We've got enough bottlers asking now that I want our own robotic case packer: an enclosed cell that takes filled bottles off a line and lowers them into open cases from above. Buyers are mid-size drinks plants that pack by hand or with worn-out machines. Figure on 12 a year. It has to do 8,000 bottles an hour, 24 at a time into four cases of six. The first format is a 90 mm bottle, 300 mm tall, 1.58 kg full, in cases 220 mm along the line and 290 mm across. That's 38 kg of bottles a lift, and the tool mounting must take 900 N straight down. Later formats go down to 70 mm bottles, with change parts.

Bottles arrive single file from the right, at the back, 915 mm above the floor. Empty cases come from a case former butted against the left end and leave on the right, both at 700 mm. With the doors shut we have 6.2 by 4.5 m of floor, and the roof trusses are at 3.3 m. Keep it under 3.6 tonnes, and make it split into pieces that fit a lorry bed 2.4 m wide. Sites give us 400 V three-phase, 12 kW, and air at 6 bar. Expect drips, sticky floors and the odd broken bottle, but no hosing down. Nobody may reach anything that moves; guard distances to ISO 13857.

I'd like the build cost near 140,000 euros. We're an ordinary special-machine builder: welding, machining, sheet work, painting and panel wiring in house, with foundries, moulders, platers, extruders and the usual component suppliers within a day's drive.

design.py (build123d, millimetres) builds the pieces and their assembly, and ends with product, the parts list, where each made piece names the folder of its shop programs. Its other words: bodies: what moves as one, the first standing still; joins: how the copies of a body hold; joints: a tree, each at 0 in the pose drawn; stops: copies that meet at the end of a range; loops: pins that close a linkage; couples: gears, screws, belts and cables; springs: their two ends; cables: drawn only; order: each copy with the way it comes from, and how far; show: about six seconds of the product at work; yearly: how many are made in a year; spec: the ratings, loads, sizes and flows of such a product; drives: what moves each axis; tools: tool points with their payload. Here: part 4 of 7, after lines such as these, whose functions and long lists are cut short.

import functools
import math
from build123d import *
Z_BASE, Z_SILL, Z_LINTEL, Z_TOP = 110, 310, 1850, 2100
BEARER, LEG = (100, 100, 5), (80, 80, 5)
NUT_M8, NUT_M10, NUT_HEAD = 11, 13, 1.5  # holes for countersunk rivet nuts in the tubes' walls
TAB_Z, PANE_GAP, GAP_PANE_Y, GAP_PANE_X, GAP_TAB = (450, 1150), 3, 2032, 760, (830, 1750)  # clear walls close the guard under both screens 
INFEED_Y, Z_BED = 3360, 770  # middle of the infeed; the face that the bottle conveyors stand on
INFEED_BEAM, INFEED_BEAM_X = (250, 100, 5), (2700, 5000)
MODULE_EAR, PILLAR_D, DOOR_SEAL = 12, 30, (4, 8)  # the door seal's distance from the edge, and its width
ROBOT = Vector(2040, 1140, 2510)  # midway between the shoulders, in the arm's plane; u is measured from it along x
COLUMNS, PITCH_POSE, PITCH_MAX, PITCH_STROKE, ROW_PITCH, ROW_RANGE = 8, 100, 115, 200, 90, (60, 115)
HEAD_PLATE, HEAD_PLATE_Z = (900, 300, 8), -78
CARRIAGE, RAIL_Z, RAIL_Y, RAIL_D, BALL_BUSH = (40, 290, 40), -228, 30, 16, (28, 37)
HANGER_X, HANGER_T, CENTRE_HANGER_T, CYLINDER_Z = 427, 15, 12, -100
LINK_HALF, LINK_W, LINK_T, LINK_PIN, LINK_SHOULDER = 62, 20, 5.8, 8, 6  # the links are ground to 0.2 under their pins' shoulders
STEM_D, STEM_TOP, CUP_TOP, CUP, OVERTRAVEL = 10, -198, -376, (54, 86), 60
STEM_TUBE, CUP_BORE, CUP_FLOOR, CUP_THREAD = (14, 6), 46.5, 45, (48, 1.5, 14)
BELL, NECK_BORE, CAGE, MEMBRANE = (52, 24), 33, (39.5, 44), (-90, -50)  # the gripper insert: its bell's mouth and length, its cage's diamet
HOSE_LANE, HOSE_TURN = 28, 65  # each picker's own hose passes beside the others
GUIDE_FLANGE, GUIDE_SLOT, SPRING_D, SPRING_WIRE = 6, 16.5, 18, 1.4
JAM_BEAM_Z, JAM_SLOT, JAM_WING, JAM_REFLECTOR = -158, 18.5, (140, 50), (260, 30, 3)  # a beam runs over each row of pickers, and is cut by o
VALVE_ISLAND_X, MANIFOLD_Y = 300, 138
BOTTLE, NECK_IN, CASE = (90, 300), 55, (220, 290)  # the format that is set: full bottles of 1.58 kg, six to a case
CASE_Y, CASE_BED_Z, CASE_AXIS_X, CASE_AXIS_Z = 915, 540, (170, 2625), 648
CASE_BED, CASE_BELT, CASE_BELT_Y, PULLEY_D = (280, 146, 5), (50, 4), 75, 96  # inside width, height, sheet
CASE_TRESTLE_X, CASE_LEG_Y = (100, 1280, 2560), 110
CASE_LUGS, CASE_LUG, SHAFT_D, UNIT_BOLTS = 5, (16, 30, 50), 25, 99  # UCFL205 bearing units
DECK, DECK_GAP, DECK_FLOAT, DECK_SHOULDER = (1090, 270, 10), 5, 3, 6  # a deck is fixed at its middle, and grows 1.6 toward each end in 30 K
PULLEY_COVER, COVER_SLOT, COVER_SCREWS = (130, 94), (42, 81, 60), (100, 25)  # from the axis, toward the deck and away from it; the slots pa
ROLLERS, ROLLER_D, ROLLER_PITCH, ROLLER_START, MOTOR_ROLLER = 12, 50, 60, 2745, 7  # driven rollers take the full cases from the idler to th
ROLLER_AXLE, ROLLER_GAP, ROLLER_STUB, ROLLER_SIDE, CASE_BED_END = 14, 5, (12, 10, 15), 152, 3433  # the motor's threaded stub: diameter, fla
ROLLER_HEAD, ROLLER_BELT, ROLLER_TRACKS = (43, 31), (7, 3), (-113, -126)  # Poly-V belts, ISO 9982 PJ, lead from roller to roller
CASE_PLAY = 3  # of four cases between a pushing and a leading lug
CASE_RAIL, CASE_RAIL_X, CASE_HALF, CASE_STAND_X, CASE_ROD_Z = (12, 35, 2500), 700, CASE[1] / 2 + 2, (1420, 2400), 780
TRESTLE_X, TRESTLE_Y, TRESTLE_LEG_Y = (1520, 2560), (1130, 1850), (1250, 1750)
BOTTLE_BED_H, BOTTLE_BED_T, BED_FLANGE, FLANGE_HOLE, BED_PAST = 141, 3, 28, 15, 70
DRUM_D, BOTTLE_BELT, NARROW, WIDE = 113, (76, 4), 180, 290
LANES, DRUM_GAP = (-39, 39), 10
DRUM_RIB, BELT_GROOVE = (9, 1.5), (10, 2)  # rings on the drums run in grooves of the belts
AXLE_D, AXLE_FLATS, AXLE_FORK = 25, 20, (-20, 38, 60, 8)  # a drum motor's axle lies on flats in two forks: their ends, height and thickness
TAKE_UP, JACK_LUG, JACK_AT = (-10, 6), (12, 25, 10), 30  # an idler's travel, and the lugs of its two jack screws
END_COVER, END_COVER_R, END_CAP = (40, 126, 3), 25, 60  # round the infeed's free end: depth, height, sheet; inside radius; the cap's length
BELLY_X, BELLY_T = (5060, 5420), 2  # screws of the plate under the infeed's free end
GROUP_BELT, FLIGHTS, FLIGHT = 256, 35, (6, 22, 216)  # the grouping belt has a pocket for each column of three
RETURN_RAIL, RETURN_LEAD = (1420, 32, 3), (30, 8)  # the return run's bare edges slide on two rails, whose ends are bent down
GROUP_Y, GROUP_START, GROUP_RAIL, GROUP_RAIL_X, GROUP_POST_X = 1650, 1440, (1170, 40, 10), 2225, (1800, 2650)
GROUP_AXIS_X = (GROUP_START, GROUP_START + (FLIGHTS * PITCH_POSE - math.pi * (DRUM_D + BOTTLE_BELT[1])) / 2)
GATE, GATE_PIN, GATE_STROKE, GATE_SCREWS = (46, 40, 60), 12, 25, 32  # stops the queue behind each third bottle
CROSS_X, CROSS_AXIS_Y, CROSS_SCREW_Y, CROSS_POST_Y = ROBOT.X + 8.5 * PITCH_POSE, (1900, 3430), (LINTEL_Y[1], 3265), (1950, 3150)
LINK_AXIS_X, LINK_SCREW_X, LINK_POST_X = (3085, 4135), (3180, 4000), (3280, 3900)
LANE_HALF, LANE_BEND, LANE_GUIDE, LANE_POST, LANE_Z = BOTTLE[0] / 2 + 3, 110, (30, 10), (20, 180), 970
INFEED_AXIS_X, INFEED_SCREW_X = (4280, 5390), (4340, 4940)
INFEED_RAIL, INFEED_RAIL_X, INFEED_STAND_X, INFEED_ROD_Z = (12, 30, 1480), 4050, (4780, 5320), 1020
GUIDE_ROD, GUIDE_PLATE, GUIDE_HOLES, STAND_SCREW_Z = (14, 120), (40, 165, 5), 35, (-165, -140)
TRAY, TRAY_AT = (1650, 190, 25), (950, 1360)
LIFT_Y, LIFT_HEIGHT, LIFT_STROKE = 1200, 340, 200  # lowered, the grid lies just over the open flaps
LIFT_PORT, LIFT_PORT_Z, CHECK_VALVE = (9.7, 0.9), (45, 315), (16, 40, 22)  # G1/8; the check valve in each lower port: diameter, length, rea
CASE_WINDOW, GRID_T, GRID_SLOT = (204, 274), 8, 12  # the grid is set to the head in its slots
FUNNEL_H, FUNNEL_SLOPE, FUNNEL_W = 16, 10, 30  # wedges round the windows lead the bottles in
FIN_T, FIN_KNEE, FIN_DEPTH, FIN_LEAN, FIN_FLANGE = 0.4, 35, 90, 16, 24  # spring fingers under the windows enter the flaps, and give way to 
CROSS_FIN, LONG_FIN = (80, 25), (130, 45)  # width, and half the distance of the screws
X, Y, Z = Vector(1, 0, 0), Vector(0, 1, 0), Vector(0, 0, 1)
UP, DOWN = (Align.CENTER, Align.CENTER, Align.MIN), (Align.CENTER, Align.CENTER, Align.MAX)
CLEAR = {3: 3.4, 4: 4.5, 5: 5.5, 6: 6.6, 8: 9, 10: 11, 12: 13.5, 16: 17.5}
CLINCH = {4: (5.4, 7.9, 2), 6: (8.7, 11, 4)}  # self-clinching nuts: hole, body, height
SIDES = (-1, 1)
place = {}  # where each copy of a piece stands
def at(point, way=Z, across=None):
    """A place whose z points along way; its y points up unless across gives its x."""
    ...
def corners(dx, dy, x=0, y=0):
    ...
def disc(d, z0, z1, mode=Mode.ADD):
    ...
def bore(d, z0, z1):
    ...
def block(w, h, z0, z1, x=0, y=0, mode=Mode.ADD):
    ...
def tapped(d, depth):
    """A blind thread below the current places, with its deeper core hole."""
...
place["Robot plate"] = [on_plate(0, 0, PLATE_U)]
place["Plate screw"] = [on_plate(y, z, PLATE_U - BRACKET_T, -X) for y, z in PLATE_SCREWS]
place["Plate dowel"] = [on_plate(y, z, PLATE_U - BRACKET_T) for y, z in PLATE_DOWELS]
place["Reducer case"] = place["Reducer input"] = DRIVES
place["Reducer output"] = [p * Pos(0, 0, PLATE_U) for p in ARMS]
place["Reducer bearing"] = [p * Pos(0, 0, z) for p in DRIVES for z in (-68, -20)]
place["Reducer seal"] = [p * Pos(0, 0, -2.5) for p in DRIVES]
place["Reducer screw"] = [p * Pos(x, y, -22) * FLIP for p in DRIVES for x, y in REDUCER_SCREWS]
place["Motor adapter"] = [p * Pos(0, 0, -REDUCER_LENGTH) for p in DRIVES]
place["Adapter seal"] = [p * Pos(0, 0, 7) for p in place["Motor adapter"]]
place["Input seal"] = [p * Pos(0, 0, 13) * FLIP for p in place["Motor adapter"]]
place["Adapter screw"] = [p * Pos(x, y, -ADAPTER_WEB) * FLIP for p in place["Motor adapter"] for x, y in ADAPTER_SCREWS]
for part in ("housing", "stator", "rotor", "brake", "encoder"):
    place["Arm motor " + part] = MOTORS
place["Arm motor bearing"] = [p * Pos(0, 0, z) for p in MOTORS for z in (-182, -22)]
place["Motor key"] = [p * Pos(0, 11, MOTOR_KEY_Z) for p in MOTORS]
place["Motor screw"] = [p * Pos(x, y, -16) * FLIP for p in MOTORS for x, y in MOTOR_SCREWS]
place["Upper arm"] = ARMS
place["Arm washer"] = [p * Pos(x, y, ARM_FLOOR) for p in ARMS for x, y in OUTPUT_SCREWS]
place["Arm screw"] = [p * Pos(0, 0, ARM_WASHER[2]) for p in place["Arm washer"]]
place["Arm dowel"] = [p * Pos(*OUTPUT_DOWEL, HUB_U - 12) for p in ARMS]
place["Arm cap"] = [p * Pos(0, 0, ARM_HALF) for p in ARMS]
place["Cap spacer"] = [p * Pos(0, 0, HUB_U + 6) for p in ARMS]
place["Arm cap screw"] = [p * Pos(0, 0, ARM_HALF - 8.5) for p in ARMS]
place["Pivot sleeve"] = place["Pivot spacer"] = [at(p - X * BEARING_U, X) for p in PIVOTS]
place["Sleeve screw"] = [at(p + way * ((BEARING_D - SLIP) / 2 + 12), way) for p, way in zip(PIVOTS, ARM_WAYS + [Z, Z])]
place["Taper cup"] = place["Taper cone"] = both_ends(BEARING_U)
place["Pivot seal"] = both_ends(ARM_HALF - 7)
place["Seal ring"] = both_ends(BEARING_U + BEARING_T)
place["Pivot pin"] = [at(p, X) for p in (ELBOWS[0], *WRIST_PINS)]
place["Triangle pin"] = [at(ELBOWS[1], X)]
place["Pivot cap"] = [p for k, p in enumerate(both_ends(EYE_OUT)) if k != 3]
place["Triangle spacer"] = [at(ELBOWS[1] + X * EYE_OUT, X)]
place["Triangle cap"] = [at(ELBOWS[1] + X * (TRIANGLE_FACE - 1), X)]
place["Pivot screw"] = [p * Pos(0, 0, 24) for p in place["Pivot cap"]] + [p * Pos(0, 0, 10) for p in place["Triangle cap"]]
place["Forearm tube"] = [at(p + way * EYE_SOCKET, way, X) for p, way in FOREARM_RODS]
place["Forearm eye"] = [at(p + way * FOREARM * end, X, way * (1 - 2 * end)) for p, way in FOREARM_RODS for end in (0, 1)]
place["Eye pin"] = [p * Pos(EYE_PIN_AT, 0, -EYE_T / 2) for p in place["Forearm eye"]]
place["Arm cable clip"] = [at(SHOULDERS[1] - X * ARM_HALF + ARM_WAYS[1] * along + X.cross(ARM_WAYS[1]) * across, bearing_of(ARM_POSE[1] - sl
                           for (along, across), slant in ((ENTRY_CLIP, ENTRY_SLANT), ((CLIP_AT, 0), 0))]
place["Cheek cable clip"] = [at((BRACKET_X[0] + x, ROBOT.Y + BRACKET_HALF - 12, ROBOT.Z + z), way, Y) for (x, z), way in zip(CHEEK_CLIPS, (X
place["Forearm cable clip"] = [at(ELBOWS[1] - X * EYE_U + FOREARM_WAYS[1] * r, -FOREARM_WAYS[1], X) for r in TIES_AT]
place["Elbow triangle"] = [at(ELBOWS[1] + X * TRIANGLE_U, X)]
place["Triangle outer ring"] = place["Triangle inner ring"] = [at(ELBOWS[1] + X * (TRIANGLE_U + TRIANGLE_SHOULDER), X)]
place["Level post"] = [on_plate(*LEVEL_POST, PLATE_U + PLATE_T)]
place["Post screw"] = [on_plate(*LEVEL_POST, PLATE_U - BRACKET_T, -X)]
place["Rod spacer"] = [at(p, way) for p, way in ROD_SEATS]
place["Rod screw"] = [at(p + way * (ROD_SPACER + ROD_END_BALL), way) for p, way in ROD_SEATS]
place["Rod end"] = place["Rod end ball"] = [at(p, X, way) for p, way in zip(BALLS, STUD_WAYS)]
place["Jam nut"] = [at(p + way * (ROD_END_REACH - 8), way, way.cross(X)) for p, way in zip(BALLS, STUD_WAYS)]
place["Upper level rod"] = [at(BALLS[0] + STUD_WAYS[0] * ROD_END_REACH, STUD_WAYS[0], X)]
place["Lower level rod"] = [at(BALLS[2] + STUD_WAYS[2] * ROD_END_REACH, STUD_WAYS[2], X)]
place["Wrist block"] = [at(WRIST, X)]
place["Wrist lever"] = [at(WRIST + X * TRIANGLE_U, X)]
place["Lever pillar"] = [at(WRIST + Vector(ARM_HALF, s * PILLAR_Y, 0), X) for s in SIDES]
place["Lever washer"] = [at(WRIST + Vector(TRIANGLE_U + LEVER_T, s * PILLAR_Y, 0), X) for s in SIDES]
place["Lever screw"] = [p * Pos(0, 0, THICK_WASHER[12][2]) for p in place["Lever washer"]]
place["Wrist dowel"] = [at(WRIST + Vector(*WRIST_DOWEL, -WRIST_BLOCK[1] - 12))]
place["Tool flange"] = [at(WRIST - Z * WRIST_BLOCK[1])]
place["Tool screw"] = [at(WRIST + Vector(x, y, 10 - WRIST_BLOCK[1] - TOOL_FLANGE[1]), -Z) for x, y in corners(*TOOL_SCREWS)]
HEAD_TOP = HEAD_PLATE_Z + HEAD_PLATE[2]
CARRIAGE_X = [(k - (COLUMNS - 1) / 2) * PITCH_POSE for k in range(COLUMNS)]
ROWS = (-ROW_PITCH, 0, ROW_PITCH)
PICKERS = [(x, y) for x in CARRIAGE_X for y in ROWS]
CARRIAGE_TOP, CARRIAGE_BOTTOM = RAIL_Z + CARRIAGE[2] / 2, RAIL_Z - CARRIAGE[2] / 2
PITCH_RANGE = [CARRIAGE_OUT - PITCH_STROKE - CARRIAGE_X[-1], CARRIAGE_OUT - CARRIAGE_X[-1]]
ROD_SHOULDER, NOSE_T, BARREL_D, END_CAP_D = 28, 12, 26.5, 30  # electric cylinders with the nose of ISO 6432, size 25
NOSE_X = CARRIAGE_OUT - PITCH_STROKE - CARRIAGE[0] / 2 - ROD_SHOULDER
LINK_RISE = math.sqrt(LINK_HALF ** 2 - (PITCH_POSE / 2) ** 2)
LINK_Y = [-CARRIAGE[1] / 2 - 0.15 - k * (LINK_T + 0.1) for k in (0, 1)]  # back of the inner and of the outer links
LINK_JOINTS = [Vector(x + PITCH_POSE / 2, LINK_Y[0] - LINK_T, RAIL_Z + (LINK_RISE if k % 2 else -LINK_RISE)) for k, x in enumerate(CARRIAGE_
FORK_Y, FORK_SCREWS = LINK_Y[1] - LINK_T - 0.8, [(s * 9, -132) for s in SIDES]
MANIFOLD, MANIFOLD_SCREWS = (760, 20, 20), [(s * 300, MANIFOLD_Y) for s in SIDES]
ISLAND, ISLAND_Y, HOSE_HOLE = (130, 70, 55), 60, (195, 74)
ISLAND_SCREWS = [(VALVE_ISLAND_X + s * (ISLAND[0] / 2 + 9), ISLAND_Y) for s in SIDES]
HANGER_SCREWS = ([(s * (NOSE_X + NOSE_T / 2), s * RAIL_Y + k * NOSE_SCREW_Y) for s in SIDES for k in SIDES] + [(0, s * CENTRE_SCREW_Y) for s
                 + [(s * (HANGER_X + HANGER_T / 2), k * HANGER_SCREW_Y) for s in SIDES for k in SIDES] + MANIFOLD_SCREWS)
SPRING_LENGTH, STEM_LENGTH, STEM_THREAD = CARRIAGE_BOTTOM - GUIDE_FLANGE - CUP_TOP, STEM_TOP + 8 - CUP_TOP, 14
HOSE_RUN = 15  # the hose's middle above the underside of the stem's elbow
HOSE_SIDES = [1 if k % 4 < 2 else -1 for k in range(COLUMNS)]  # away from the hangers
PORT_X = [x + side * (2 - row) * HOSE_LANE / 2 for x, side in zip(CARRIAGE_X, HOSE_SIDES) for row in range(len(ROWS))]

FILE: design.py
def make_centring_fork():
    """The head of the middle link pin runs in its slot."""
    rise = [math.sqrt(LINK_HALF ** 2 - (p / 2) ** 2) for p in (PITCH_MAX, PITCH_MAX - 2 * PITCH_STROKE / (COLUMNS - 1))]
    with BuildPart() as fork:
        extrude(strip([(FORK_Y, RAIL_Z + 2), (FORK_Y, HEAD_TOP), (-120, HEAD_TOP)], 4, 5, Plane.YZ), amount=18, both=True)
        with BuildSketch(Plane.XZ.offset(-FORK_Y)):
            with Locations((0, RAIL_Z + sum(rise) / 2)):
                SlotCenterToCenter(round(rise[1] - rise[0]) + 4, 13.2, rotation=90)
        extrude(amount=4, mode=Mode.SUBTRACT)
        with Locations(*FORK_SCREWS):
            bore(CLEAR[6], HEAD_TOP, HEAD_TOP + 4)
    return fork.part


def make_picker_guide():
    """Its flange bears under the carriage at z = 0; M16 on the upper part."""
    top = STEM_TOP - CARRIAGE_BOTTOM
    return turned([(STEM_D + 0.1, -GUIDE_FLANGE), (26, -GUIDE_FLANGE), (26, 0), (16, 0), (16, top), (STEM_D + 0.1, top)])


def make_picker_stem():
    """A tube with M10 x 1 at both ends; z = 0 bears on the cup, and the upper shoulder ends the overtravel."""
    (d, inside), stop, relief = STEM_TUBE, SPRING_LENGTH - OVERTRAVEL, STEM_D - 1.4
    return turned([(inside, -STEM_THREAD), (STEM_D, -STEM_THREAD), (STEM_D, -2.5), (relief, -2.5), (relief, 0), (d, 0), (d, stop), (STEM_D, stop), (STEM_D, STEM_LENGTH), (inside, STEM_LENGTH)], 0.3)


def make_picker_spring():
    return ring(SPRING_D - 2 * SPRING_WIRE, SPRING_D, SPRING_LENGTH, 0)


def make_picker_cup():
    """Its top is z = 0; air from the stem passes round the insert's cage."""
    (d, high), (mouth, _, deep) = CUP, CUP_THREAD
    return turned([(mouth, -high), (d, -high), (d, -40), (20, -22), (20, 0), (STEM_D, 0), (STEM_D, -17), (9, -17), (9, -CUP_FLOOR),
                   (CUP_BORE, -CUP_FLOOR), (CUP_BORE, deep - high), (mouth, deep - high)], 0)


def make_picker_cage():
    """The insert's rigid part: its closed top takes the air's thrust to the thread, its holes let the air behind the membrane, and its bell centres the neck."""
    (d, high), (mouth, _, deep), (inside, outside), (low, top) = CUP, CUP_THREAD, CAGE, MEMBRANE
    rim, lip, roof, thread_end = -high - BELL[1], NECK_BORE + 2.5, -CUP_FLOOR - 2, deep - 3 - high
    with BuildPart() as cage:
        revolve(half_section([(BELL[0], rim), (BELL[0] + 4, rim), (d, -high), (mouth, -high), (mouth, thread_end), (outside, thread_end), (outside, roof), (0, roof), (0, top),
                              (NECK_BORE, top), (NECK_BORE, top - 4), (lip, top - 4), (lip, top), (inside, top), (inside, low), (lip, low), (lip, low + 4), (NECK_BORE, low + 4),
                              (NECK_BORE, low)], 0), axis=Axis.Z)
        with Locations(at((0, 0, top - 16), X), at((0, 0, top - 16), Y)):
            bore(5, -outside, outside)
    return cage.part


def make_picker_sleeve():
    """The insert's membrane: an open tube whose two cuffs are shut in behind the cage's lips, so that the air only squeezes it."""
    (low, top), lip, cuff, wall = MEMBRANE, NECK_BORE + 2.5, CAGE[0], NECK_BORE + 3
    return turned([(lip, low), (cuff, low), (cuff, low + 5), (wall, low + 8), (wall, top - 8), (cuff, top - 5), (cuff, top), (lip, top), (lip, top - 4.5),
                   (NECK_BORE, top - 7), (NECK_BORE, low + 7), (lip, low + 4.5)], 0)


def make_picker_elbow():
    """Push-in fitting on the stem's top; its hexagon is the picker's lower stop."""
    with BuildPart() as fitting:
        with BuildSketch():
            RegularPolygon(7, 6, major_radius=False)
        extrude(amount=11)
        with Locations(at((0, 0, HOSE_RUN), Y)):
            disc(12, -6, 15)
            bore(6.2, -3.5, 15)
        bore(STEM_D, 0, 9)
        bore(5, 0, HOSE_RUN)
    return fitting.part


def make_air_manifold():
    with BuildPart() as manifold:
        Box(*MANIFOLD, align=DOWN)
        with Locations(*[at((x, MANIFOLD[1] / 2, -MANIFOLD[2] / 2), Y) for x in PORT_X + [VALVE_ISLAND_X - 20]]):
            disc(12, 0, 8)
        with Locations(*[(x, 0) for x, _ in MANIFOLD_SCREWS]):
            bore(6, 0, -14)
    return manifold.part

def make_valve_island():
    with BuildPart() as island:
        with BuildSketch():
            RectangleRounded(ISLAND[0] + 36, ISLAND[1], 4)
            drilled([(CLEAR[6], [(x - VALVE_ISLAND_X, 0) for x, _ in ISLAND_SCREWS])])
        extrude(amount=8)
        block(ISLAND[0], ISLAND[1], 8, 24)
        with GridLocations(ISLAND[0] / 5, 0, 5, 1):
            block(ISLAND[0] / 5 - 3, ISLAND[1] - 6, 24, ISLAND[2])
    return island.part


def m18_sensor(nose):
    """Its collar bears on z = 0, and it looks along z."""
    return turned([(0, -55), (12, -55), (12, -42), (18, -42), (18, -8), (27, -8), (27, 0), (18, 0), (18, nose), (0, nose)], 0)


def make_jam_sensor():
    return m18_sensor(HANGER_T + 6)


def on_head(x, y, z, way=Z, across=None):
    return at(WRIST + Vector(x, y, z), way, across)


place["Head plate"] = [on_head(0, 0, HEAD_PLATE_Z)]
place["Head screw"] = [on_head(x, y, HEAD_PLATE_Z, -Z) for x, y in HEAD_SCREWS]
place["Head dowel"] = [on_head(*HEAD_DOWEL, HEAD_PLATE_Z)]
place["Centring ring"] = [on_head(0, 0, HEAD_PLATE_Z)]
place["End hanger"] = [on_head(s * (HANGER_X + HANGER_T / 2), 0, HEAD_PLATE_Z, X) for s in SIDES]
place["Centre hanger"] = [on_head(0, 0, HEAD_PLATE_Z, X)]
place["Nose bracket"] = [on_head(s * (NOSE_X + NOSE_T / 2), s * RAIL_Y, HEAD_PLATE_Z, X) for s in SIDES]
place["Hanger screw"] = [on_head(x, y, HEAD_TOP) for x, y in HANGER_SCREWS]
place["Pitch cylinder"] = [on_head(s * NOSE_X, s * RAIL_Y, CYLINDER_Z, X * s) for s in SIDES]
place["Pitch rod"] = [p * Pos(0, 0, -PITCH_RANGE[0]) for p in place["Pitch cylinder"]]
place["Head rail"] = [on_head(-HANGER_X - HANGER_T, s * RAIL_Y, RAIL_Z, X) for s in SIDES]
place["Rail screw"] = [on_head(x * (HANGER_X + HANGER_T / 2), s * RAIL_Y, RAIL_Z - RAIL_D / 2 - 12, -Z) for x in SIDES for s in SIDES]
place["Carriage"] = [on_head(x, 0, RAIL_Z, X) for x in CARRIAGE_X[1:-1]]
place["End carriage"] = [on_head(s * CARRIAGE_X[-1], 0, RAIL_Z, X * s) for s in SIDES]
place["Ball bush"] = [on_head(x - BALL_BUSH[1] / 2, s * RAIL_Y, RAIL_Z, X) for x in CARRIAGE_X for s in SIDES]
LINKS = [on_head(x, LINK_Y[k % 2], RAIL_Z, -Y, Vector(PITCH_POSE / 2, 0, LINK_RISE if k % 2 else -LINK_RISE)) for k, x in enumerate(CARRIAGE_X)]
place["Inner link"], place["Outer link"] = LINKS[::2], LINKS[1::2]
LINK_SEATS = [on_head(x, -CARRIAGE[1] / 2, RAIL_Z, -Y) for x in CARRIAGE_X]
place["Short link pin"] = LINK_SEATS[::2] + [on_head(*p, -Y) for p in LINK_JOINTS]
place["Link nut"] = [on_head(*(p + Y * LINK_T), Y) for p in LINK_JOINTS]
place["Long link pin"] = place["Link spacer"] = LINK_SEATS[1::2]
place["Centring fork"] = [on_head(0, 0, 0)]
place["Fork screw"] = [on_head(x, y, HEAD_TOP + 4) for x, y in FORK_SCREWS]
for name, z in (("Picker guide", CARRIAGE_BOTTOM), ("Picker nut", CARRIAGE_TOP), ("Picker stem", CUP_TOP), ("Picker spring", CUP_TOP), ("Picker cup", CUP_TOP),
                ("Picker cage", CUP_TOP), ("Picker sleeve", CUP_TOP)):
    place[name] = [on_head(x, y, z) for x, y in PICKERS]
place["Picker elbow"] = [on_head(x, y, STEM_TOP) * Rot(0, 0, 0 if y == ROWS[-1] else -side * HOSE_TURN) for x, side in zip(CARRIAGE_X, HOSE_SIDES) for y in ROWS]
place["Jam sensor"] = [on_head(HANGER_X + HANGER_T, y, JAM_BEAM_Z, -X) for y in ROWS]
place["Sensor nut"] = [p * Pos(0, 0, HANGER_T) for p in place["Jam sensor"]]
place["Jam reflector"] = [on_head(-HANGER_X - HANGER_T, 0, JAM_BEAM_Z, -X)]
place["Air manifold"] = [on_head(0, MANIFOLD_Y, HEAD_PLATE_Z)]
place["Valve island"] = [on_head(VALVE_ISLAND_X, ISLAND_Y, HEAD_TOP)]
place["Island screw"] = [on_head(x, y, HEAD_TOP + 8) for x, y in ISLAND_SCREWS]


# ================================================================ Conveyors and centring frame
DRUM_Z = BOTTLE_BED_H - DRUM_D / 2  # above a bed's underside
BOTTLE_LINES = {  # start, direction, distance between the drums, inside width, where the bed's screws stand, where its belts run
    "Link": (Vector(LINK_AXIS_X[0], INFEED_Y, Z_BED), X, LINK_AXIS_X[1] - LINK_AXIS_X[0], NARROW, [x - LINK_AXIS_X[0] for x in LINK_SCREW_X], LANES),
    "Infeed": (Vector(INFEED_AXIS_X[0], INFEED_Y, Z_BED), X, INFEED_AXIS_X[1] - INFEED_AXIS_X[0], NARROW, [x - INFEED_AXIS_X[0] for x in INFEED_SCREW_X], LANES),
    "Cross": (Vector(CROSS_X, CROSS_AXIS_Y[0], Z_BED), Y, CROSS_AXIS_Y[1] - CROSS_AXIS_Y[0], NARROW, [y - CROSS_AXIS_Y[0] for y in CROSS_SCREW_Y], LANES),
    "Grouping": (Vector(GROUP_AXIS_X[0], GROUP_Y, Z_BED), X, GROUP_AXIS_X[1] - GROUP_AXIS_X[0], WIDE, [x - GROUP_AXIS_X[0] for x in TRESTLE_X], [0]),
}
CASE_LENGTH = CASE_AXIS_X[1] - CASE_AXIS_X[0]
CASE_STEP = (2 * CASE_LENGTH + math.pi * PULLEY_D) / CASE_LUGS
CASE_SCREW_Y, CASE_SCREW_AT = CASE_SIDE + FLANGE_HOLE, -25
CASE_PAST = CASE_AXIS_X[0] - CASE_TRESTLE_X[0] + 50
CASE_TOP = CASE_AXIS_Z + PULLEY_D / 2 + CASE_BELT[1]
DECK_X = [CASE_AXIS_X[0] + PULLEY_COVER[0] + DECK_GAP + k * (DECK[0] + DECK_GAP) for k in (0, 1)]
DECK_SLOTS, DECK_SINK = (100, DECK[0] - 100), 11.3
DECK_SLOT, DECK_POCKET = 6, (10, DECK[2] - DECK_SHOULDER + 0.2)  # for shoulder screws of 5, whose heads lie flush and leave the deck 0.2
COVER_HOLES = [(-COVER_SCREWS[0], s * COVER_SCREWS[1]) for s in SIDES]
ROLLER_X, ROLLER_Z = [ROLLER_START + k * ROLLER_PITCH for k in range(ROLLERS)], CASE_TOP - ROLLER_D / 2
TORQUE_ARM, GEAR_Y, GEAR_W, SHAFT_END, RING_SCREW_Z = 130, 195, 100, 185, 31
SHAFT_KEY = (8, 7, 40)
KEY_FLOOR = SHAFT_D / 2 - 4
LIFT_HALF, LIFT_SCREW_Y, LIFT_TOOL_X = 55, 42, 20
Z_GRID = Z_BED + LIFT_HEIGHT + 14
GRID_Y = LIFT_Y - CASE_Y
SENSOR_PLATE, SENSOR_AT = (150, 110, 4), (55, 35)
TRANSFER, TRANSFER_GAP = (160, 90, BOTTLE_BELT[1]), 3  # dead plates lie flush with the belts, and end this far from a belt's edge
BRIDGE_T, BRIDGE_GAP = 2, 22  # the bridge ends this far from a drum's axis, and so 2 over its belts
AXLE_END = BOTTLE_BED_T + AXLE_FORK[3] - 0.5  # a motor's axle passes the bed's inside face by so much
GATE_AT = (LANE_HALF + 2, GROUP_Y + 1.5 * ROW_PITCH - 1)  # its face, from the lane's middle, and the place where the third bottle meets the fourth
GROUP_HALF = 1.5 * ROW_PITCH + 2  # between the grouping rails
Z_TRANSFER, BELT_EDGE = Z_BED + BOTTLE_BED_H, LANES[1] + BOTTLE_BELT[0] / 2
POST_OUT = NARROW / 2 + BOTTLE_BED_T + LANE_POST[0] / 2
GROUP_POST_Y = POST_OUT + (WIDE - NARROW) / 2
BEND_AT = (CROSS_X + LANE_BEND, INFEED_Y - LANE_BEND)  # middle of the lane's bend
BELT_GUARD, BELT_GUARD_Z, CROSS_SEAT_T = (1170, 40, 2), 12, 15  # the guard's floor, top lip and sheet


def bed(length, past, size, web_back, flange_holes, side_holes, slots, raised=()):
    """A hat section along x from the first axis; its top is cut back for the drums. Where it is, the sides may be raised: (from, to, height)."""
    inside, high, t = size
    half, toe, cut = inside / 2 + t, inside / 2 + t + BED_FLANGE, high - 2 * t - 3
    with BuildPart() as piece:
        outline = [(toe, t), (half, t), (half, high), (-half, high), (-half, t), (-toe, t)]
        extrude(strip(outline, t, t, Plane.YZ.offset(-past[0])), amount=length + sum(past), dir=X)
        for start, end in ((-past[0], web_back), (length - web_back, length + past[1])):
            block(end - start, 2 * toe, cut, high, x=(start + end) / 2, mode=Mode.SUBTRACT)
        for start, end, top in raised:
            with GridLocations(0, inside + t, 1, 2):
                block(end - start, t, cut, top, x=(start + end) / 2)
        for d, x in flange_holes:
            with Locations(*[(x, s * (half + FLANGE_HOLE)) for s in SIDES]):
                bore(d, 0, t)
        for d, x, z in side_holes:
            with Locations(at((x, 0, z), Y)):
                bore(d, -half, half)
        for x, z, long, wide, turn in slots:
            with BuildSketch(Plane.XZ):
                with Locations((x, z)):
                    SlotCenterToCenter(long, wide, rotation=turn)
            extrude(amount=half, both=True, mode=Mode.SUBTRACT)
    return piece.part


def bottle_bed(name, stands=(), belly=()):
    start, _, length, inside, screws, _ = BOTTLE_LINES[name]
    flange_holes = [(CLEAR[8], x) for x in screws] + [(CLINCH[6][0], x - start.X) for x in belly]
    holes = [(CLINCH[6][0], x - start.X, INFEED_ROD_Z + z - Z_BED) for x in stands for z in STAND_SCREW_Z]
    slots = [(8 - BED_PAST, DRUM_Z, 2 * BED_PAST, AXLE_FLATS + 0.4, 0),  # the motor slides in from the end, and the belts pull it home
             (length + sum(TAKE_UP) / 2, DRUM_Z, TAKE_UP[1] - TAKE_UP[0], CLEAR[10], 0)]
    return bed(length, (BED_PAST, BED_PAST), (inside, BOTTLE_BED_H, BOTTLE_BED_T), 30, flange_holes, holes, slots)


def make_infeed_bed():
    return bottle_bed("Infeed", INFEED_STAND_X, BELLY_X)


def make_link_bed():
    """Its sides are painted like the beam; the top, on which the belts slide, stays bare."""
    return bottle_bed("Link")


def make_cross_bed():
    return bottle_bed("Cross")


def make_grouping_bed():
    return bottle_bed("Grouping")


def make_case_bed():
    """Its sides carry the pulley covers, and run on past the idler as the rollers' frame."""
    x0, axis, roller, (_, high, t) = CASE_AXIS_X[0], CASE_AXIS_Z - CASE_BED_Z, ROLLER_Z - CASE_BED_Z, CASE_BED
    end, relief, cover_end = CASE_BED_END - x0, BED_PAST - 2 * t, CASE_LENGTH + PULLEY_COVER[1] + 2
    holes = [(CLEAR[12], s * UNIT_BOLTS / 2, axis) for s in SIDES] + [(CLINCH[6][0], x - x0, CASE_ROD_Z + z - CASE_BED_Z) for x in CASE_STAND_X for z in STAND_SCREW_Z]
    holes += [(CLEAR[8], x - x0, roller) for x in ROLLER_X]
    slots = [(x, axis + 20, 40, 36, 90) for x in (0, CASE_LENGTH)]  # the shafts drop in from above
    slots += [(CASE_LENGTH + s * UNIT_BOLTS / 2, axis, 10, CLEAR[12], 0) for s in SIDES]  # the idler's bearings slide to tension the belts
    raised = [(-CASE_PAST, relief, high), (CASE_LENGTH - relief, cover_end, high), (cover_end, end, ROLLER_SIDE)]
    with BuildPart() as piece:
        add(bed(CASE_LENGTH, (CASE_PAST, end - CASE_LENGTH), CASE_BED, BED_PAST, [(CLEAR[8], x + CASE_SCREW_AT - x0) for x in CASE_TRESTLE_X], holes, slots, raised))
        with BuildSketch(Plane.XZ.offset(-CASE_SIDE)):  # the motor roller's stub drops into the rear side, which holds it by its flats
            with Locations((ROLLER_X[MOTOR_ROLLER - 1] - x0, roller - ROLLER_STUB[0] / 2 - 0.5)):
                RectangleRounded(ROLLER_STUB[1] + 0.4, ROLLER_D, 2, align=(Align.CENTER, Align.MIN))
        extrude(amount=t, mode=Mode.SUBTRACT)
        for d, name in ((5, "Deck screw"), (4, "Deck slide screw")):
            with Locations(*[(p.position.X - x0, p.position.Y - CASE_Y) for p in place[name]]):
                bore(d, high - t, high)
    return piece.part


def make_belt_guard():
    """Closes the case bed's end and underside where they lie outside the guard; its lip reaches under the pulley cover."""
    (long, lip, t), high = BELT_GUARD, CASE_BED[1] - BELT_GUARD_Z
    with BuildPart() as guard:
        extrude(strip([(lip, high), (0, high), (0, 0), (long, 0)], t, t, Plane.XZ), amount=CASE_BED[0] / 2, both=True)
    return guard.part

def make_pulley_cover():
    """Lies flush with the decks over shaft, pulleys and nips; its x runs from the axis, away from the decks."""
    (back, ahead), (behind, before, wide), t = PULLEY_COVER, COVER_SLOT, DECK[2]
    with BuildPart() as cover:
        with BuildSketch():
            with Locations(((ahead - back) / 2, 0)):
                Rectangle(back + ahead, 2 * CASE_SIDE)
            with Locations(*[((before - behind) / 2, s * CASE_BELT_Y) for s in SIDES]):
                RectangleRounded(behind + before, wide, 5, mode=Mode.SUBTRACT)
        extrude(amount=t)
        with Locations(*[(x, y, t) for x, y in COVER_HOLES]):
            CounterSinkHole(CLEAR[5] / 2, DECK_SINK / 2, counter_sink_angle=90)
    return cover.part


def make_roller_axle(motor):
    """A motor roller's lead leaves by the threaded stub at +z."""
    half, (stub, flats, long) = CASE_BED[0] / 2, ROLLER_STUB
    with BuildPart() as axle:
        disc(ROLLER_AXLE, -half, half)
        if motor:
            disc(ROLLER_D - 6, ROLLER_HEAD[1] + 15 - half, half - 20)
            with BuildSketch(Plane.XY.offset(half)):
                Circle(stub / 2)
                Rectangle(flats, stub, mode=Mode.INTERSECT)
            extrude(amount=long)
        for s in SIDES[:1] if motor else SIDES:
            bore(8, s * half, s * (half - 15))
    return axle.part


def make_roller_shell():  # the grooves of its head are left off
    half, (head, long), hole, inside = CASE_BED[0] / 2 - ROLLER_GAP, ROLLER_HEAD, ROLLER_AXLE + 0.1, ROLLER_D - 3
    neck = long - half
    return turned([(hole, -half), (head, -half), (head, neck), (ROLLER_D, neck), (ROLLER_D, half), (hole, half), (hole, half - 14.9), (inside, half - 14.9),
                   (inside, neck + 9.9), (hole, neck + 9.9)], 0)


def make_roller_belt():
    return make_belt(ROLLER_PITCH, ROLLER_HEAD[0], ROLLER_BELT)


def round_belt(distance, length, radius):
    """The place at a distance along a belt, from the top of its first wheel; y points outward."""
    back, distance = divmod(distance, length + math.pi * radius)
    spot = Pos(min(distance, length), 0) * Rot(0, 0, -math.degrees(max(distance - length, 0) / radius))
    return Pos(length, 0) * Rot(0, 0, 180) * spot if back % 2 else spot


def make_belt(length, d, size, lug=None, spots=(), grooves=()):  # its teeth are left off
    """An endless toothed belt round two wheels on y axes, the first at the origin."""
    wide, thick = size
    with BuildPart() as belt:
        with BuildSketch(Plane.XZ):
            with Locations((length / 2, 0)):
                SlotCenterToCenter(length, d + 2 * thick)
                SlotCenterToCenter(length, d, mode=Mode.SUBTRACT)
        extrude(amount=wide / 2, both=True)
        if lug:
            with BuildSketch(Plane.XZ):
                with Locations(*[spot * Pos(0, d / 2 + thick + lug[1] / 2 - 1) for spot in spots]):
                    Rectangle(*lug[:2])
            extrude(amount=lug[2] / 2, both=True)
        for y in grooves:
            with BuildSketch(Plane.XZ.offset(y)):
                with Locations((length / 2, 0)):
                    SlotCenterToCenter(length, d + 2 * BELT_GROOVE[1])
            extrude(amount=BELT_GROOVE[0] / 2, both=True, mode=Mode.SUBTRACT)
    return belt.part


def make_bottle_belt(name):
    return make_belt(BOTTLE_LINES[name][2], DRUM_D, BOTTLE_BELT, grooves=[0])


def make_grouping_belt():
    """Its flights wall in each column while it is pushed on, and keep the head's pitch."""
    length, thick = BOTTLE_LINES["Grouping"][2], BOTTLE_BELT[1]
    first = (CROSS_X + PITCH_POSE / 2 - GROUP_START) % PITCH_POSE
    spots = [round_belt(first + k * PITCH_POSE, length, (DRUM_D + thick) / 2) for k in range(FLIGHTS)]
    return make_belt(length, DRUM_D, (GROUP_BELT, thick), FLIGHT, spots, ROWS)


def make_return_rail():
    """Its top is z = 0."""
    (long, wide, t), (lead, drop) = RETURN_RAIL, RETURN_LEAD
    half = [(long / 2, -drop), (long / 2 - lead, 0)]
    with BuildPart() as rail:
        extrude(strip(half + [(-x, z) for x, z in half[::-1]], t, t, Plane.XZ), amount=wide / 2, both=True)
    return rail.part


def make_case_belt():
    """Its lugs stand in pairs, one behind and one before each batch of four cases."""
    behind, pocket = ROBOT.X - 2 * CASE[0] - (CASE_LUG[0] + CASE_PLAY) / 2 - CASE_AXIS_X[0], 4 * CASE[0] + CASE_PLAY + CASE_LUG[0]
    spots = [round_belt(behind + ahead + k * CASE_STEP, CASE_LENGTH, PULLEY_D / 2) for k in range(CASE_LUGS) for ahead in (0, pocket)]
    return make_belt(CASE_LENGTH, PULLEY_D, CASE_BELT, CASE_LUG, spots)


def make_drum_axle(inside, motor):
    """A motor's axle has flats at both ends; its lead leaves by a gland on the axis at +z."""
    half = inside / 2
    end = half + AXLE_END if motor else half
    with BuildPart() as axle:
        disc(AXLE_D, -end, end)
        if motor:
            disc(96, 24 - half, half - 24)
            for s in SIDES:
                with Locations(*[(0, k * (AXLE_FLATS / 2 + 5)) for k in SIDES]):
                    block(AXLE_D, 10, s * half, s * end, mode=Mode.SUBTRACT)
            disc(16, end, end + 12)
        for s in SIDES[:1] if motor else SIDES:
            bore(10, s * end, s * (end - 20))
    return axle.part


def make_drum_shell(inside):  # its teeth are left off
    half, (wide, high) = inside / 2 - DRUM_GAP, DRUM_RIB
    ribs = [(DRUM_D + 2 * up * high, z + s * wide / 2) for z in (LANES if inside == NARROW else ROWS) for up, s in ((0, -1), (1, -1), (1, 1), (0, 1))]
    hole = AXLE_D + 0.1
    return turned([(hole, -half), (DRUM_D, -half), *ribs, (DRUM_D, half), (hole, half), (hole, half - 13.9), (DRUM_D - 8, half - 13.9), (DRUM_D - 8, 13.9 - half), (hole, 13.9 - half)], 0)


def make_axle_fork():
    """Takes a drum motor's torque by the flats of its axle, which lies on the origin."""
    start, end, high, t = AXLE_FORK
    with BuildPart() as fork:
        with BuildSketch():
            with Locations(((start + end) / 2, 0)):
                RectangleRounded(end - start, high, 5)
            with Locations((AXLE_D / 2, 0)):
                RectangleRounded(high, AXLE_FLATS + 0.2, 2, align=(Align.MAX, Align.CENTER), mode=Mode.SUBTRACT)
        extrude(amount=t)
    return fork.part


def make_jack_lug():
    return plate(*JACK_LUG, [(6, [(0, 0)])])


def make_belly_plate():
    """Closes the infeed bed from below where the beam ends; its x = 0 is midway between its screws."""
    start, end, middle = INFEED_BEAM_X[1] + PANE_GAP, INFEED_AXIS_X[1] + BED_PAST + END_COVER[0], sum(BELLY_X) / 2
    with BuildPart() as belly:
        with BuildSketch():
            with Locations(((start + end) / 2 - middle, 0)):
                RectangleRounded(end - start, NARROW + 2 * (BOTTLE_BED_T + BED_FLANGE), END_COVER_R)
            drilled([(CLEAR[6], corners(BELLY_X[1] - BELLY_X[0], NARROW + 2 * BED_SCREW))])
        extrude(amount=BELLY_T)
    return belly.part


def make_transfer_plate():
    return plate(*TRANSFER, r=3)


def make_infeed_bridge():
    """Straddles the infeed bed's end, and reaches over to the link conveyor; its x = 0 is the infeed's axis."""
    t, half, span = BRIDGE_T, NARROW / 2 + BOTTLE_BED_T, INFEED_AXIS_X[0] - LINK_AXIS_X[1] - TAKE_UP[1]
    with BuildPart() as bridge:
        extrude(strip([(-half, -35), (-half, 0), (half, 0), (half, -35)], t, t, Plane.YZ.offset(-BED_PAST)), amount=BED_PAST - BRIDGE_GAP, dir=X)
        block(span - 2 * BRIDGE_GAP, TRANSFER[0], 0, t, x=-span / 2)
    return bridge.part


def make_lane_post():
    with BuildPart() as post:
        Box(LANE_POST[0], LANE_POST[0], LANE_POST[1], align=DOWN)
        tapped(8, 18)
    return post.part


def lane_ears(spots, turn):
    """Ears for the screws into the posts, in the current sketch: (x, y, side)."""
    reach = POST_OUT - LANE_HALF - LANE_GUIDE[0] / 2
    for x, y, side in spots:
        with Locations(Vector(x, y) - Vector(side * reach / 2, 0).rotate(Axis.Z, turn)):
            SlotCenterToCenter(reach, 24, rotation=turn)
    drilled([(CLEAR[8], [(x, y) for x, y, _ in spots])])


def make_link_guide():
    """A format part; its y = 0 is the middle of the lane, and its far end opens toward the infeed's rails."""
    (wide, t), start, end = LANE_GUIDE, BEND_AT[0] + 3, INFEED_RAIL_X - 5
    with BuildPart() as guide:
        with BuildSketch():
            Polygon((start, LANE_HALF), (end - 40, LANE_HALF), (end, LANE_HALF + 4), (end, LANE_HALF + wide), (start, LANE_HALF + wide), align=None)
            lane_ears([(x, POST_OUT, 1) for x in LINK_POST_X], 90)
        extrude(amount=t / 2, both=True)
    return guide.part


def cross_guide(side, start):
    """A format part; it turns the bottles from the link conveyor into the cross lane, whose middle is x = 0."""
    (wide, t), middle = LANE_GUIDE, side * (LANE_HALF + LANE_GUIDE[0] / 2)
    with BuildPart() as guide:
        with BuildSketch():
            with Locations((LANE_BEND, BEND_AT[1])):
                Circle(LANE_BEND - middle + wide / 2)
                Circle(LANE_BEND - middle - wide / 2, mode=Mode.SUBTRACT)
                Rectangle(3 * LANE_BEND, 3 * LANE_BEND, align=(Align.MAX, Align.MIN), mode=Mode.INTERSECT)
            with Locations((middle, start)):
                Rectangle(wide, BEND_AT[1] - start, align=(Align.CENTER, Align.MIN))
                if side > 0:  # the fence that stops each column of three in its pocket
                    Rectangle(middle + BOTTLE[0] / 2, wide, align=(Align.MAX, Align.MIN))
            if side > 0:  # the seat of the bottle gate
                with Locations((GATE_AT[0] + GATE[2] / 2, GATE_AT[1])):
                    RectangleRounded(GATE[2], GATE[0] + 10, 5)
                    drilled([(6, [(0, s * GATE_SCREWS / 2) for s in SIDES])])
            lane_ears([(side * POST_OUT, y, side) for y in CROSS_POST_Y], 0)
        extrude(amount=t)
    return guide.part


def make_outer_cross_guide():
    return cross_guide(-1, GROUP_Y + GROUP_HALF)


def make_inner_cross_guide():
    return cross_guide(1, GROUP_Y - 1.5 * ROW_PITCH - 1 - LANE_GUIDE[0])


def make_grouping_rail():
    """Keeps the columns in their pockets; its face lies on y = 0, with a lead-in at each end."""
    long, wide, t = GROUP_RAIL
    with BuildPart() as rail:
        with BuildSketch():
            Polygon((30 - long / 2, 0), (long / 2 - 30, 0), (long / 2, 6), (long / 2, wide), (-long / 2, wide), (-long / 2, 6), align=None)
            drilled([(CLEAR[8], [(x - GROUP_RAIL_X, GROUP_POST_Y - GROUP_HALF) for x in GROUP_POST_X])])
        extrude(amount=t)
    return rail.part


def make_gate_cylinder():
    """Its face lies on z = 0, and its y points up."""
    wide, high, long = GATE
    with BuildPart() as body:
        Box(wide, high, long, align=DOWN)
        chamfer(body.edges().filter_by(Axis.Z), 2)
        bore(GATE_PIN + 0.1, 0, -long + 10)
        bore(20, -17, -17 - 8 - GATE_STROKE)
        with Locations(*[at((s * GATE_SCREWS / 2, 0, -long / 2), Y) for s in SIDES]):
            bore(CLEAR[6], -high, high)
    return body.part


def make_gate_pin():
    """Drawn back; run out, it stands in the gusset between two bottles."""
    back = -17 - 8 - GATE_STROKE
    return turned([(0, back), (19.9, back), (19.9, back + 8), (GATE_PIN, back + 8), (GATE_PIN, -2), (GATE_PIN - 4, 1), (0, 1)], 0)


def make_infeed_end_cover():
    """Continues the bed's sides from z = 0, and closes them with two round corners."""
    (deep, high, t), half = END_COVER, NARROW / 2 + BOTTLE_BED_T
    with BuildPart() as cover:
        extrude(strip([(half, 0), (half, deep), (-half, deep), (-half, 0)], t, END_COVER_R, Plane.XZ), amount=high / 2, both=True)
    return cover.part


def make_infeed_end_cap():
    """Lies on the end cover, up to the belts; its x = 0 is the cover's face."""
    t = END_COVER[2]
    with BuildPart() as cap:
        with BuildSketch() as outline:
            Rectangle(END_CAP, NARROW + 2 * BOTTLE_BED_T, align=(Align.MAX, Align.CENTER))
            fillet(outline.vertices().group_by(Axis.X)[-1], END_COVER_R + t)
        extrude(amount=t)
    return cap.part


def make_case_deck():
    with BuildPart() as deck:
        Box(*DECK, align=(Align.MIN, Align.CENTER, Align.MIN))
        with Locations((DECK[0] / 2, 0, DECK[2])):
            CounterSinkHole(CLEAR[5] / 2, DECK_SINK / 2, counter_sink_angle=90)
        for wide, deep in (DECK_POCKET, (DECK_SLOT, DECK[2])):
            with BuildSketch(Plane.XY.offset(DECK[2])):
                with Locations(*[(x, 0) for x in DECK_SLOTS]):
                    SlotCenterToCenter(2 * DECK_FLOAT, wide)
            extrude(amount=-deep, mode=Mode.SUBTRACT)
    return deck.part


def case_shaft(end, keys):
    with BuildPart() as shaft:
        revolve(half_section([(0, -SHAFT_END), (SHAFT_D, -SHAFT_END), (SHAFT_D, end), (0, end)], 1), axis=Axis.Z)
        for z in keys:
            keyseat(SHAFT_KEY[0], SHAFT_KEY[2], KEY_FLOOR, z)
    return shaft.part


PULLEY_KEYS = [s * (CASE_BELT_Y + 18) for s in SIDES]
GEAR_KEY = GEAR_Y + GEAR_W / 2


def make_drive_shaft():
    return case_shaft(GEAR_Y + GEAR_W, PULLEY_KEYS + [GEAR_KEY])


def make_idler_shaft():
    return case_shaft(SHAFT_END, PULLEY_KEYS)


def make_case_pulley():  # its teeth are left off
    half = CASE_BELT[0] / 2 + 1
    with BuildPart() as pulley:
        revolve(half_section([(SHAFT_D, -half - 2), (104, -half - 2), (104, -half), (PULLEY_D, -half), (PULLEY_D, half), (104, half), (104, half + 2), (50, half + 2), (50, half + 16), (SHAFT_D, half + 16)], 0), axis=Axis.Z)
        keyway(SHAFT_KEY[0], 15.8, -half - 2, half + 16)
        with Locations(at((0, 0, half + 7), Y)):
            bore(6, 0, 25)
    return pulley.part


def make_bearing_unit():
    with BuildPart() as housing:
        extrude(round_hull([((-UNIT_BOLTS / 2, 0), 15.5), ((0, 0), 34), ((UNIT_BOLTS / 2, 0), 15.5), ((0, 0), 34)]), amount=14)
        disc(62, 14, 27)
        bore(33.8, 0, 27)
        bore(44.1, 8.4, 23.6)
        with Locations(*[(s * UNIT_BOLTS / 2, 0) for s in SIDES]):
            bore(CLEAR[12], 0, 14)
    return housing.part


def make_bearing_unit_ring():
    with BuildPart() as inner:
        revolve(half_section([(SHAFT_D, 1.7), (33.7, 1.7), (33.7, 8.5), (44, 8.5), (44, 23.5), (33.7, 23.5), (33.7, 35.8), (SHAFT_D, 35.8)], 0), axis=Axis.Z)
        with Locations(at((0, 0, RING_SCREW_Z), Y)):
            bore(6, 0, 20)
    return inner.part


def make_case_gear_motor():
    """Its z runs along the shaft, and the motor hangs toward -y."""
    with BuildPart() as unit:
        block(120, 120, 0, GEAR_W)
        fillet(unit.edges().filter_by(Axis.Z), 14)
        with BuildSketch():  # torque arm
            with Locations((-TORQUE_ARM / 2, 0)):
                SlotCenterToCenter(TORQUE_ARM, 40)
            drilled([(CLEAR[12], [(-TORQUE_ARM, 0)])])
        extrude(amount=10)
        with Locations(at((0, -55, GEAR_W / 2), -Y)):
            block(96, 96, 0, 215)
        with Locations((0, -235, GEAR_W - 4)):
            disc(24, 0, 30)  # plug
        bore(45.1, 0, GEAR_W)
        bore(95.2, 34.9, 65.1)
    return unit.part


def make_case_gear_output():
    with BuildPart() as output:
        revolve(half_section([(SHAFT_D, 0), (45, 0), (45, 35), (95, 35), (95, 65), (45, 65), (45, GEAR_W), (SHAFT_D, GEAR_W)], 0), axis=Axis.Z)
        keyway(SHAFT_KEY[0], 15.8, 0, GEAR_W)
    return output.part


def make_torque_pillar():
    with BuildPart() as pillar:
        disc(PILLAR_D, 0, GEAR_Y - CASE_SIDE)
        with Locations((0, 0, GEAR_Y - CASE_SIDE)):
            tapped(12, 25)
    return pillar.part


def make_case_leg():
    return tube(LEG, CASE_BED_Z - 10 - Z_SILL)


def make_case_seat():
    return plate(100, 2 * CASE_SCREW_Y + 40, 10, [(8, [(CASE_SCREW_AT, s * CASE_SCREW_Y) for s in SIDES])], 6)


def make_trestle_leg():
    return tube(LEG, Z_BED - LEG[1] - Z_SILL)


def make_trestle_beam():
    holes = [LIFT_Y + s * LIFT_SCREW_Y for s in SIDES] + [TRAY_AT[1]] + [GROUP_Y + s * (WIDE / 2 + BED_SCREW) for s in SIDES]
    return tube(LEG, TRESTLE_Y[1] - TRESTLE_Y[0], [(Y, 0, y - TRESTLE_Y[0], NUT_M8) for y in holes])


def make_cross_leg():
    return tube(LEG, Z_BED - CROSS_SEAT_T - Z_SILL)


def make_cross_seat():
    half = NARROW / 2 + BED_SCREW
    return plate(2 * half + 40, 100, CROSS_SEAT_T, [(8, [(s * half, 0) for s in SIDES])], 6)


def make_drip_tray():
    long, wide, high = TRAY
    with BuildPart() as tray:
        extrude(strip([(-wide / 2, high), (-wide / 2, 0), (wide / 2, 0), (wide / 2, high)], 2, 2, Plane.YZ), amount=long, dir=X)
        with Locations(*[(x - TRAY_AT[0], 0) for x in TRESTLE_X]):
            bore(CLEAR[8], 0, 2)
    return tray.part


def make_guide_stand():
    """Its x runs out from the bed's side, its y up from the guide rod."""
    with BuildPart() as stand:
        with BuildSketch() as outline:
            Polygon((0, -177), (15, -177), (15, -122), (90, -40), (90, 22), (50, 22), (50, -35), (0, -95), align=None)
            fillet(outline.vertices(), 4)
        extrude(amount=10, both=True)
        with Locations(at((0, 0, 0), X)):
            bore(GUIDE_ROD[0] + 0.2, 40, 100)
        with Locations(*[at((0, z, 0), X) for z in STAND_SCREW_Z]):
            bore(CLEAR[6], 0, 15)
        with Locations(at((70, 0, 0), Y)):
            bore(8, 0, 22)
    return stand.part


def make_guide_rod():
    return bar(*GUIDE_ROD)


def make_guide_plate():
    """Its origin lies on the guide rod; it stands above the upper rail."""
    wide, high, t = GUIDE_PLATE
    with BuildPart() as piece:
        with BuildSketch():
            with Locations((0, -GUIDE_HOLES - wide / 2)):
                RectangleRounded(wide, high, 4, align=(Align.CENTER, Align.MIN))
            drilled([(CLEAR[6], [(0, s * GUIDE_HOLES) for s in SIDES])])
        extrude(amount=t)
    return piece.part


def guide_rail(size, start, stands):
    with BuildPart() as rail:
        Box(*size, align=UP)
        with Locations(*[at((0, 0, x - start), X) for x in stands]):
            bore(6, -size[0], size[0])
    return rail.part


def make_case_rail():
    return guide_rail(CASE_RAIL, CASE_RAIL_X, CASE_STAND_X)


def make_infeed_rail():
    return guide_rail(INFEED_RAIL, INFEED_RAIL_X, INFEED_STAND_X)


def make_star_knob():
    """The tip of its M8 x 25 stud is z = 0."""
    with BuildPart() as knob:
        disc(8, 0, 25)
        disc(18, 25, 38)
        with BuildSketch(Plane.XY.offset(38)):
            Circle(20)
            with PolarLocations(22, 6):
                Circle(6, mode=Mode.SUBTRACT)
        extrude(amount=12)
    return knob.part


def make_lift_cylinder():
    with BuildPart() as body:
        with BuildSketch():
            RectangleRounded(60, 2 * LIFT_SCREW_Y + 22, 5)
            drilled([(CLEAR[8], [(0, s * LIFT_SCREW_Y) for s in SIDES])])
        extrude(amount=12)
        block(2 * LIFT_HALF, 54, 12, LIFT_HEIGHT)
        with Locations(at((LIFT_HALF, 0, LIFT_PORT_Z[0]), X)):
            bore(LIFT_PORT[0], 0, -7)
        bore(40, 50, 70 + LIFT_STROKE)
        with GridLocations(38, 0, 3, 1):
            bore(16.1, 60, LIFT_HEIGHT)
        with GridLocations(76, 0, 2, 1):
            bore(16.1, 20, 60)
    return body.part


def make_lift_check_valve():
    """Screws into the port below z = 0. Its two hose ports swivel, and the pilot's is in its end."""
    d, long, reach = CHECK_VALVE
    with BuildPart() as valve:
        revolve(half_section([(0, -6), (LIFT_PORT[0], -6), (LIFT_PORT[0], 0), (d, 0), (d, long - 10), (9, long - 10), (9, long), (0, long)], 0), axis=Axis.Z)
        with Locations(at((0, 0, long / 2), X), at((0, 0, long / 2), -Y)):
            disc(14, 0, reach)
    return valve.part


def make_lift_rod():
    with BuildPart() as rod:
        block(108, 50, LIFT_HEIGHT + 2, LIFT_HEIGHT + 14)
        disc(39.8, 50, 70)
        disc(16, 70, LIFT_HEIGHT + 2)
        with GridLocations(76, 0, 2, 1):
            disc(16, 25, LIFT_HEIGHT + 2)
        with GridLocations(2 * LIFT_TOOL_X, 0, 2, 1):
            bore(8, LIFT_HEIGHT + 2, LIFT_HEIGHT + 14)
    return rod.part


GRID = (4 * CASE[0] + 60, CASE_WINDOW[1] + 70)
CASE_X, WEB_X = [(k - 1.5) * CASE[0] for k in range(4)], [(k - 2) * CASE[0] for k in range(5)]  # from the grid's middle
GRID_WEB, FIN_SCREW_OUT = CASE[0] - CASE_WINDOW[0], FIN_FLANGE - 8
SIDE_SCREW_X = [x + s * LONG_FIN[1] for x in CASE_X for s in SIDES]
FIN_SCREWS = [(x, s * CROSS_FIN[1]) for x in WEB_X for s in SIDES] + [(x, s * (CASE_WINDOW[1] / 2 + FIN_SCREW_OUT)) for s in SIDES for x in SIDE_SCREW_X]


def make_centring_grid():
    reach = (TRESTLE_X[1] - TRESTLE_X[0]) / 2
    w, h = GRID[0] / 2, GRID[1] / 2
    half = [(w, -h), (reach + 50, GRID_Y - 70), (reach + 50, GRID_Y + 28), (reach - 50, GRID_Y + 28), (w - 100, h + 20)]
    with BuildPart() as grid:
        with BuildSketch() as outline:
            Polygon(*half, *[(-x, y) for x, y in half[::-1]], align=None)
            fillet(outline.vertices(), 12)
            with GridLocations(CASE[0], 0, 4, 1):
                RectangleRounded(*CASE_WINDOW, 4, mode=Mode.SUBTRACT)
            with Locations(*[(s * reach + k * LIFT_TOOL_X, GRID_Y) for s in SIDES for k in SIDES]):
                SlotCenterToCenter(GRID_SLOT, CLEAR[8], mode=Mode.SUBTRACT)
            drilled([(CLEAR[4], FIN_SCREWS)])
        extrude(amount=GRID_T)
    return grid.part


def funnel_strip(section, length, screws):
    """A wedge along z that stands on y = 0, tapped from below: screws are (x, z)."""
    with BuildPart() as wedge:
        with BuildSketch():
            Polygon(*section, align=None)
        extrude(amount=length / 2, both=True)
        with Locations(*[at((x, 0, z), -Y) for x, z in screws]):
            tapped(4, 9)
    return wedge.part


FUNNEL_RIDGE = [(-GRID_WEB / 2, 0), (GRID_WEB / 2, 0), (1, FUNNEL_H), (-1, FUNNEL_H)]
FUNNEL_SIDE = [(0, 0), (FUNNEL_W, 0), (FUNNEL_W, FUNNEL_H), (FUNNEL_SLOPE, FUNNEL_H)]


def make_funnel_ridge():
    return funnel_strip(FUNNEL_RIDGE, CASE_WINDOW[1] - 1, [(0, s * CROSS_FIN[1]) for s in SIDES])


def make_funnel_side():
    return funnel_strip(FUNNEL_SIDE, 4 * CASE[0] + GRID_WEB, [(FIN_SCREW_OUT, x) for x in SIDE_SCREW_X])


def fin(outline, size, screw_x):
    """A spring finger; its flange lies under z = 0."""
    with BuildPart() as finger:
        extrude(strip(outline, FIN_T, 5 * FIN_T, Plane.XZ), amount=size[0] / 2, both=True)
        with Locations(*[(screw_x, s * size[1]) for s in SIDES]):
            bore(CLEAR[4], 0, -FIN_T)
    return finger.part


def make_cross_fin():
    """Straddles the flaps of two cases."""
    leg = [(GRID_WEB / 2 + FIN_LEAN, -FIN_DEPTH), (GRID_WEB / 2, -FIN_KNEE), (GRID_WEB / 2, 0)]
    return fin(leg + [(-x, z) for x, z in leg[::-1]], CROSS_FIN, 0)


def make_long_fin():
    return fin([(FIN_FLANGE, 0), (0, 0), (0, -FIN_KNEE), (-FIN_LEAN, -FIN_DEPTH)], LONG_FIN, FIN_SCREW_OUT)


def make_sensor_plate():
    return plate(*SENSOR_PLATE, [(18, [SENSOR_AT])], 6)


def make_photo_eye():
    return m18_sensor(10)
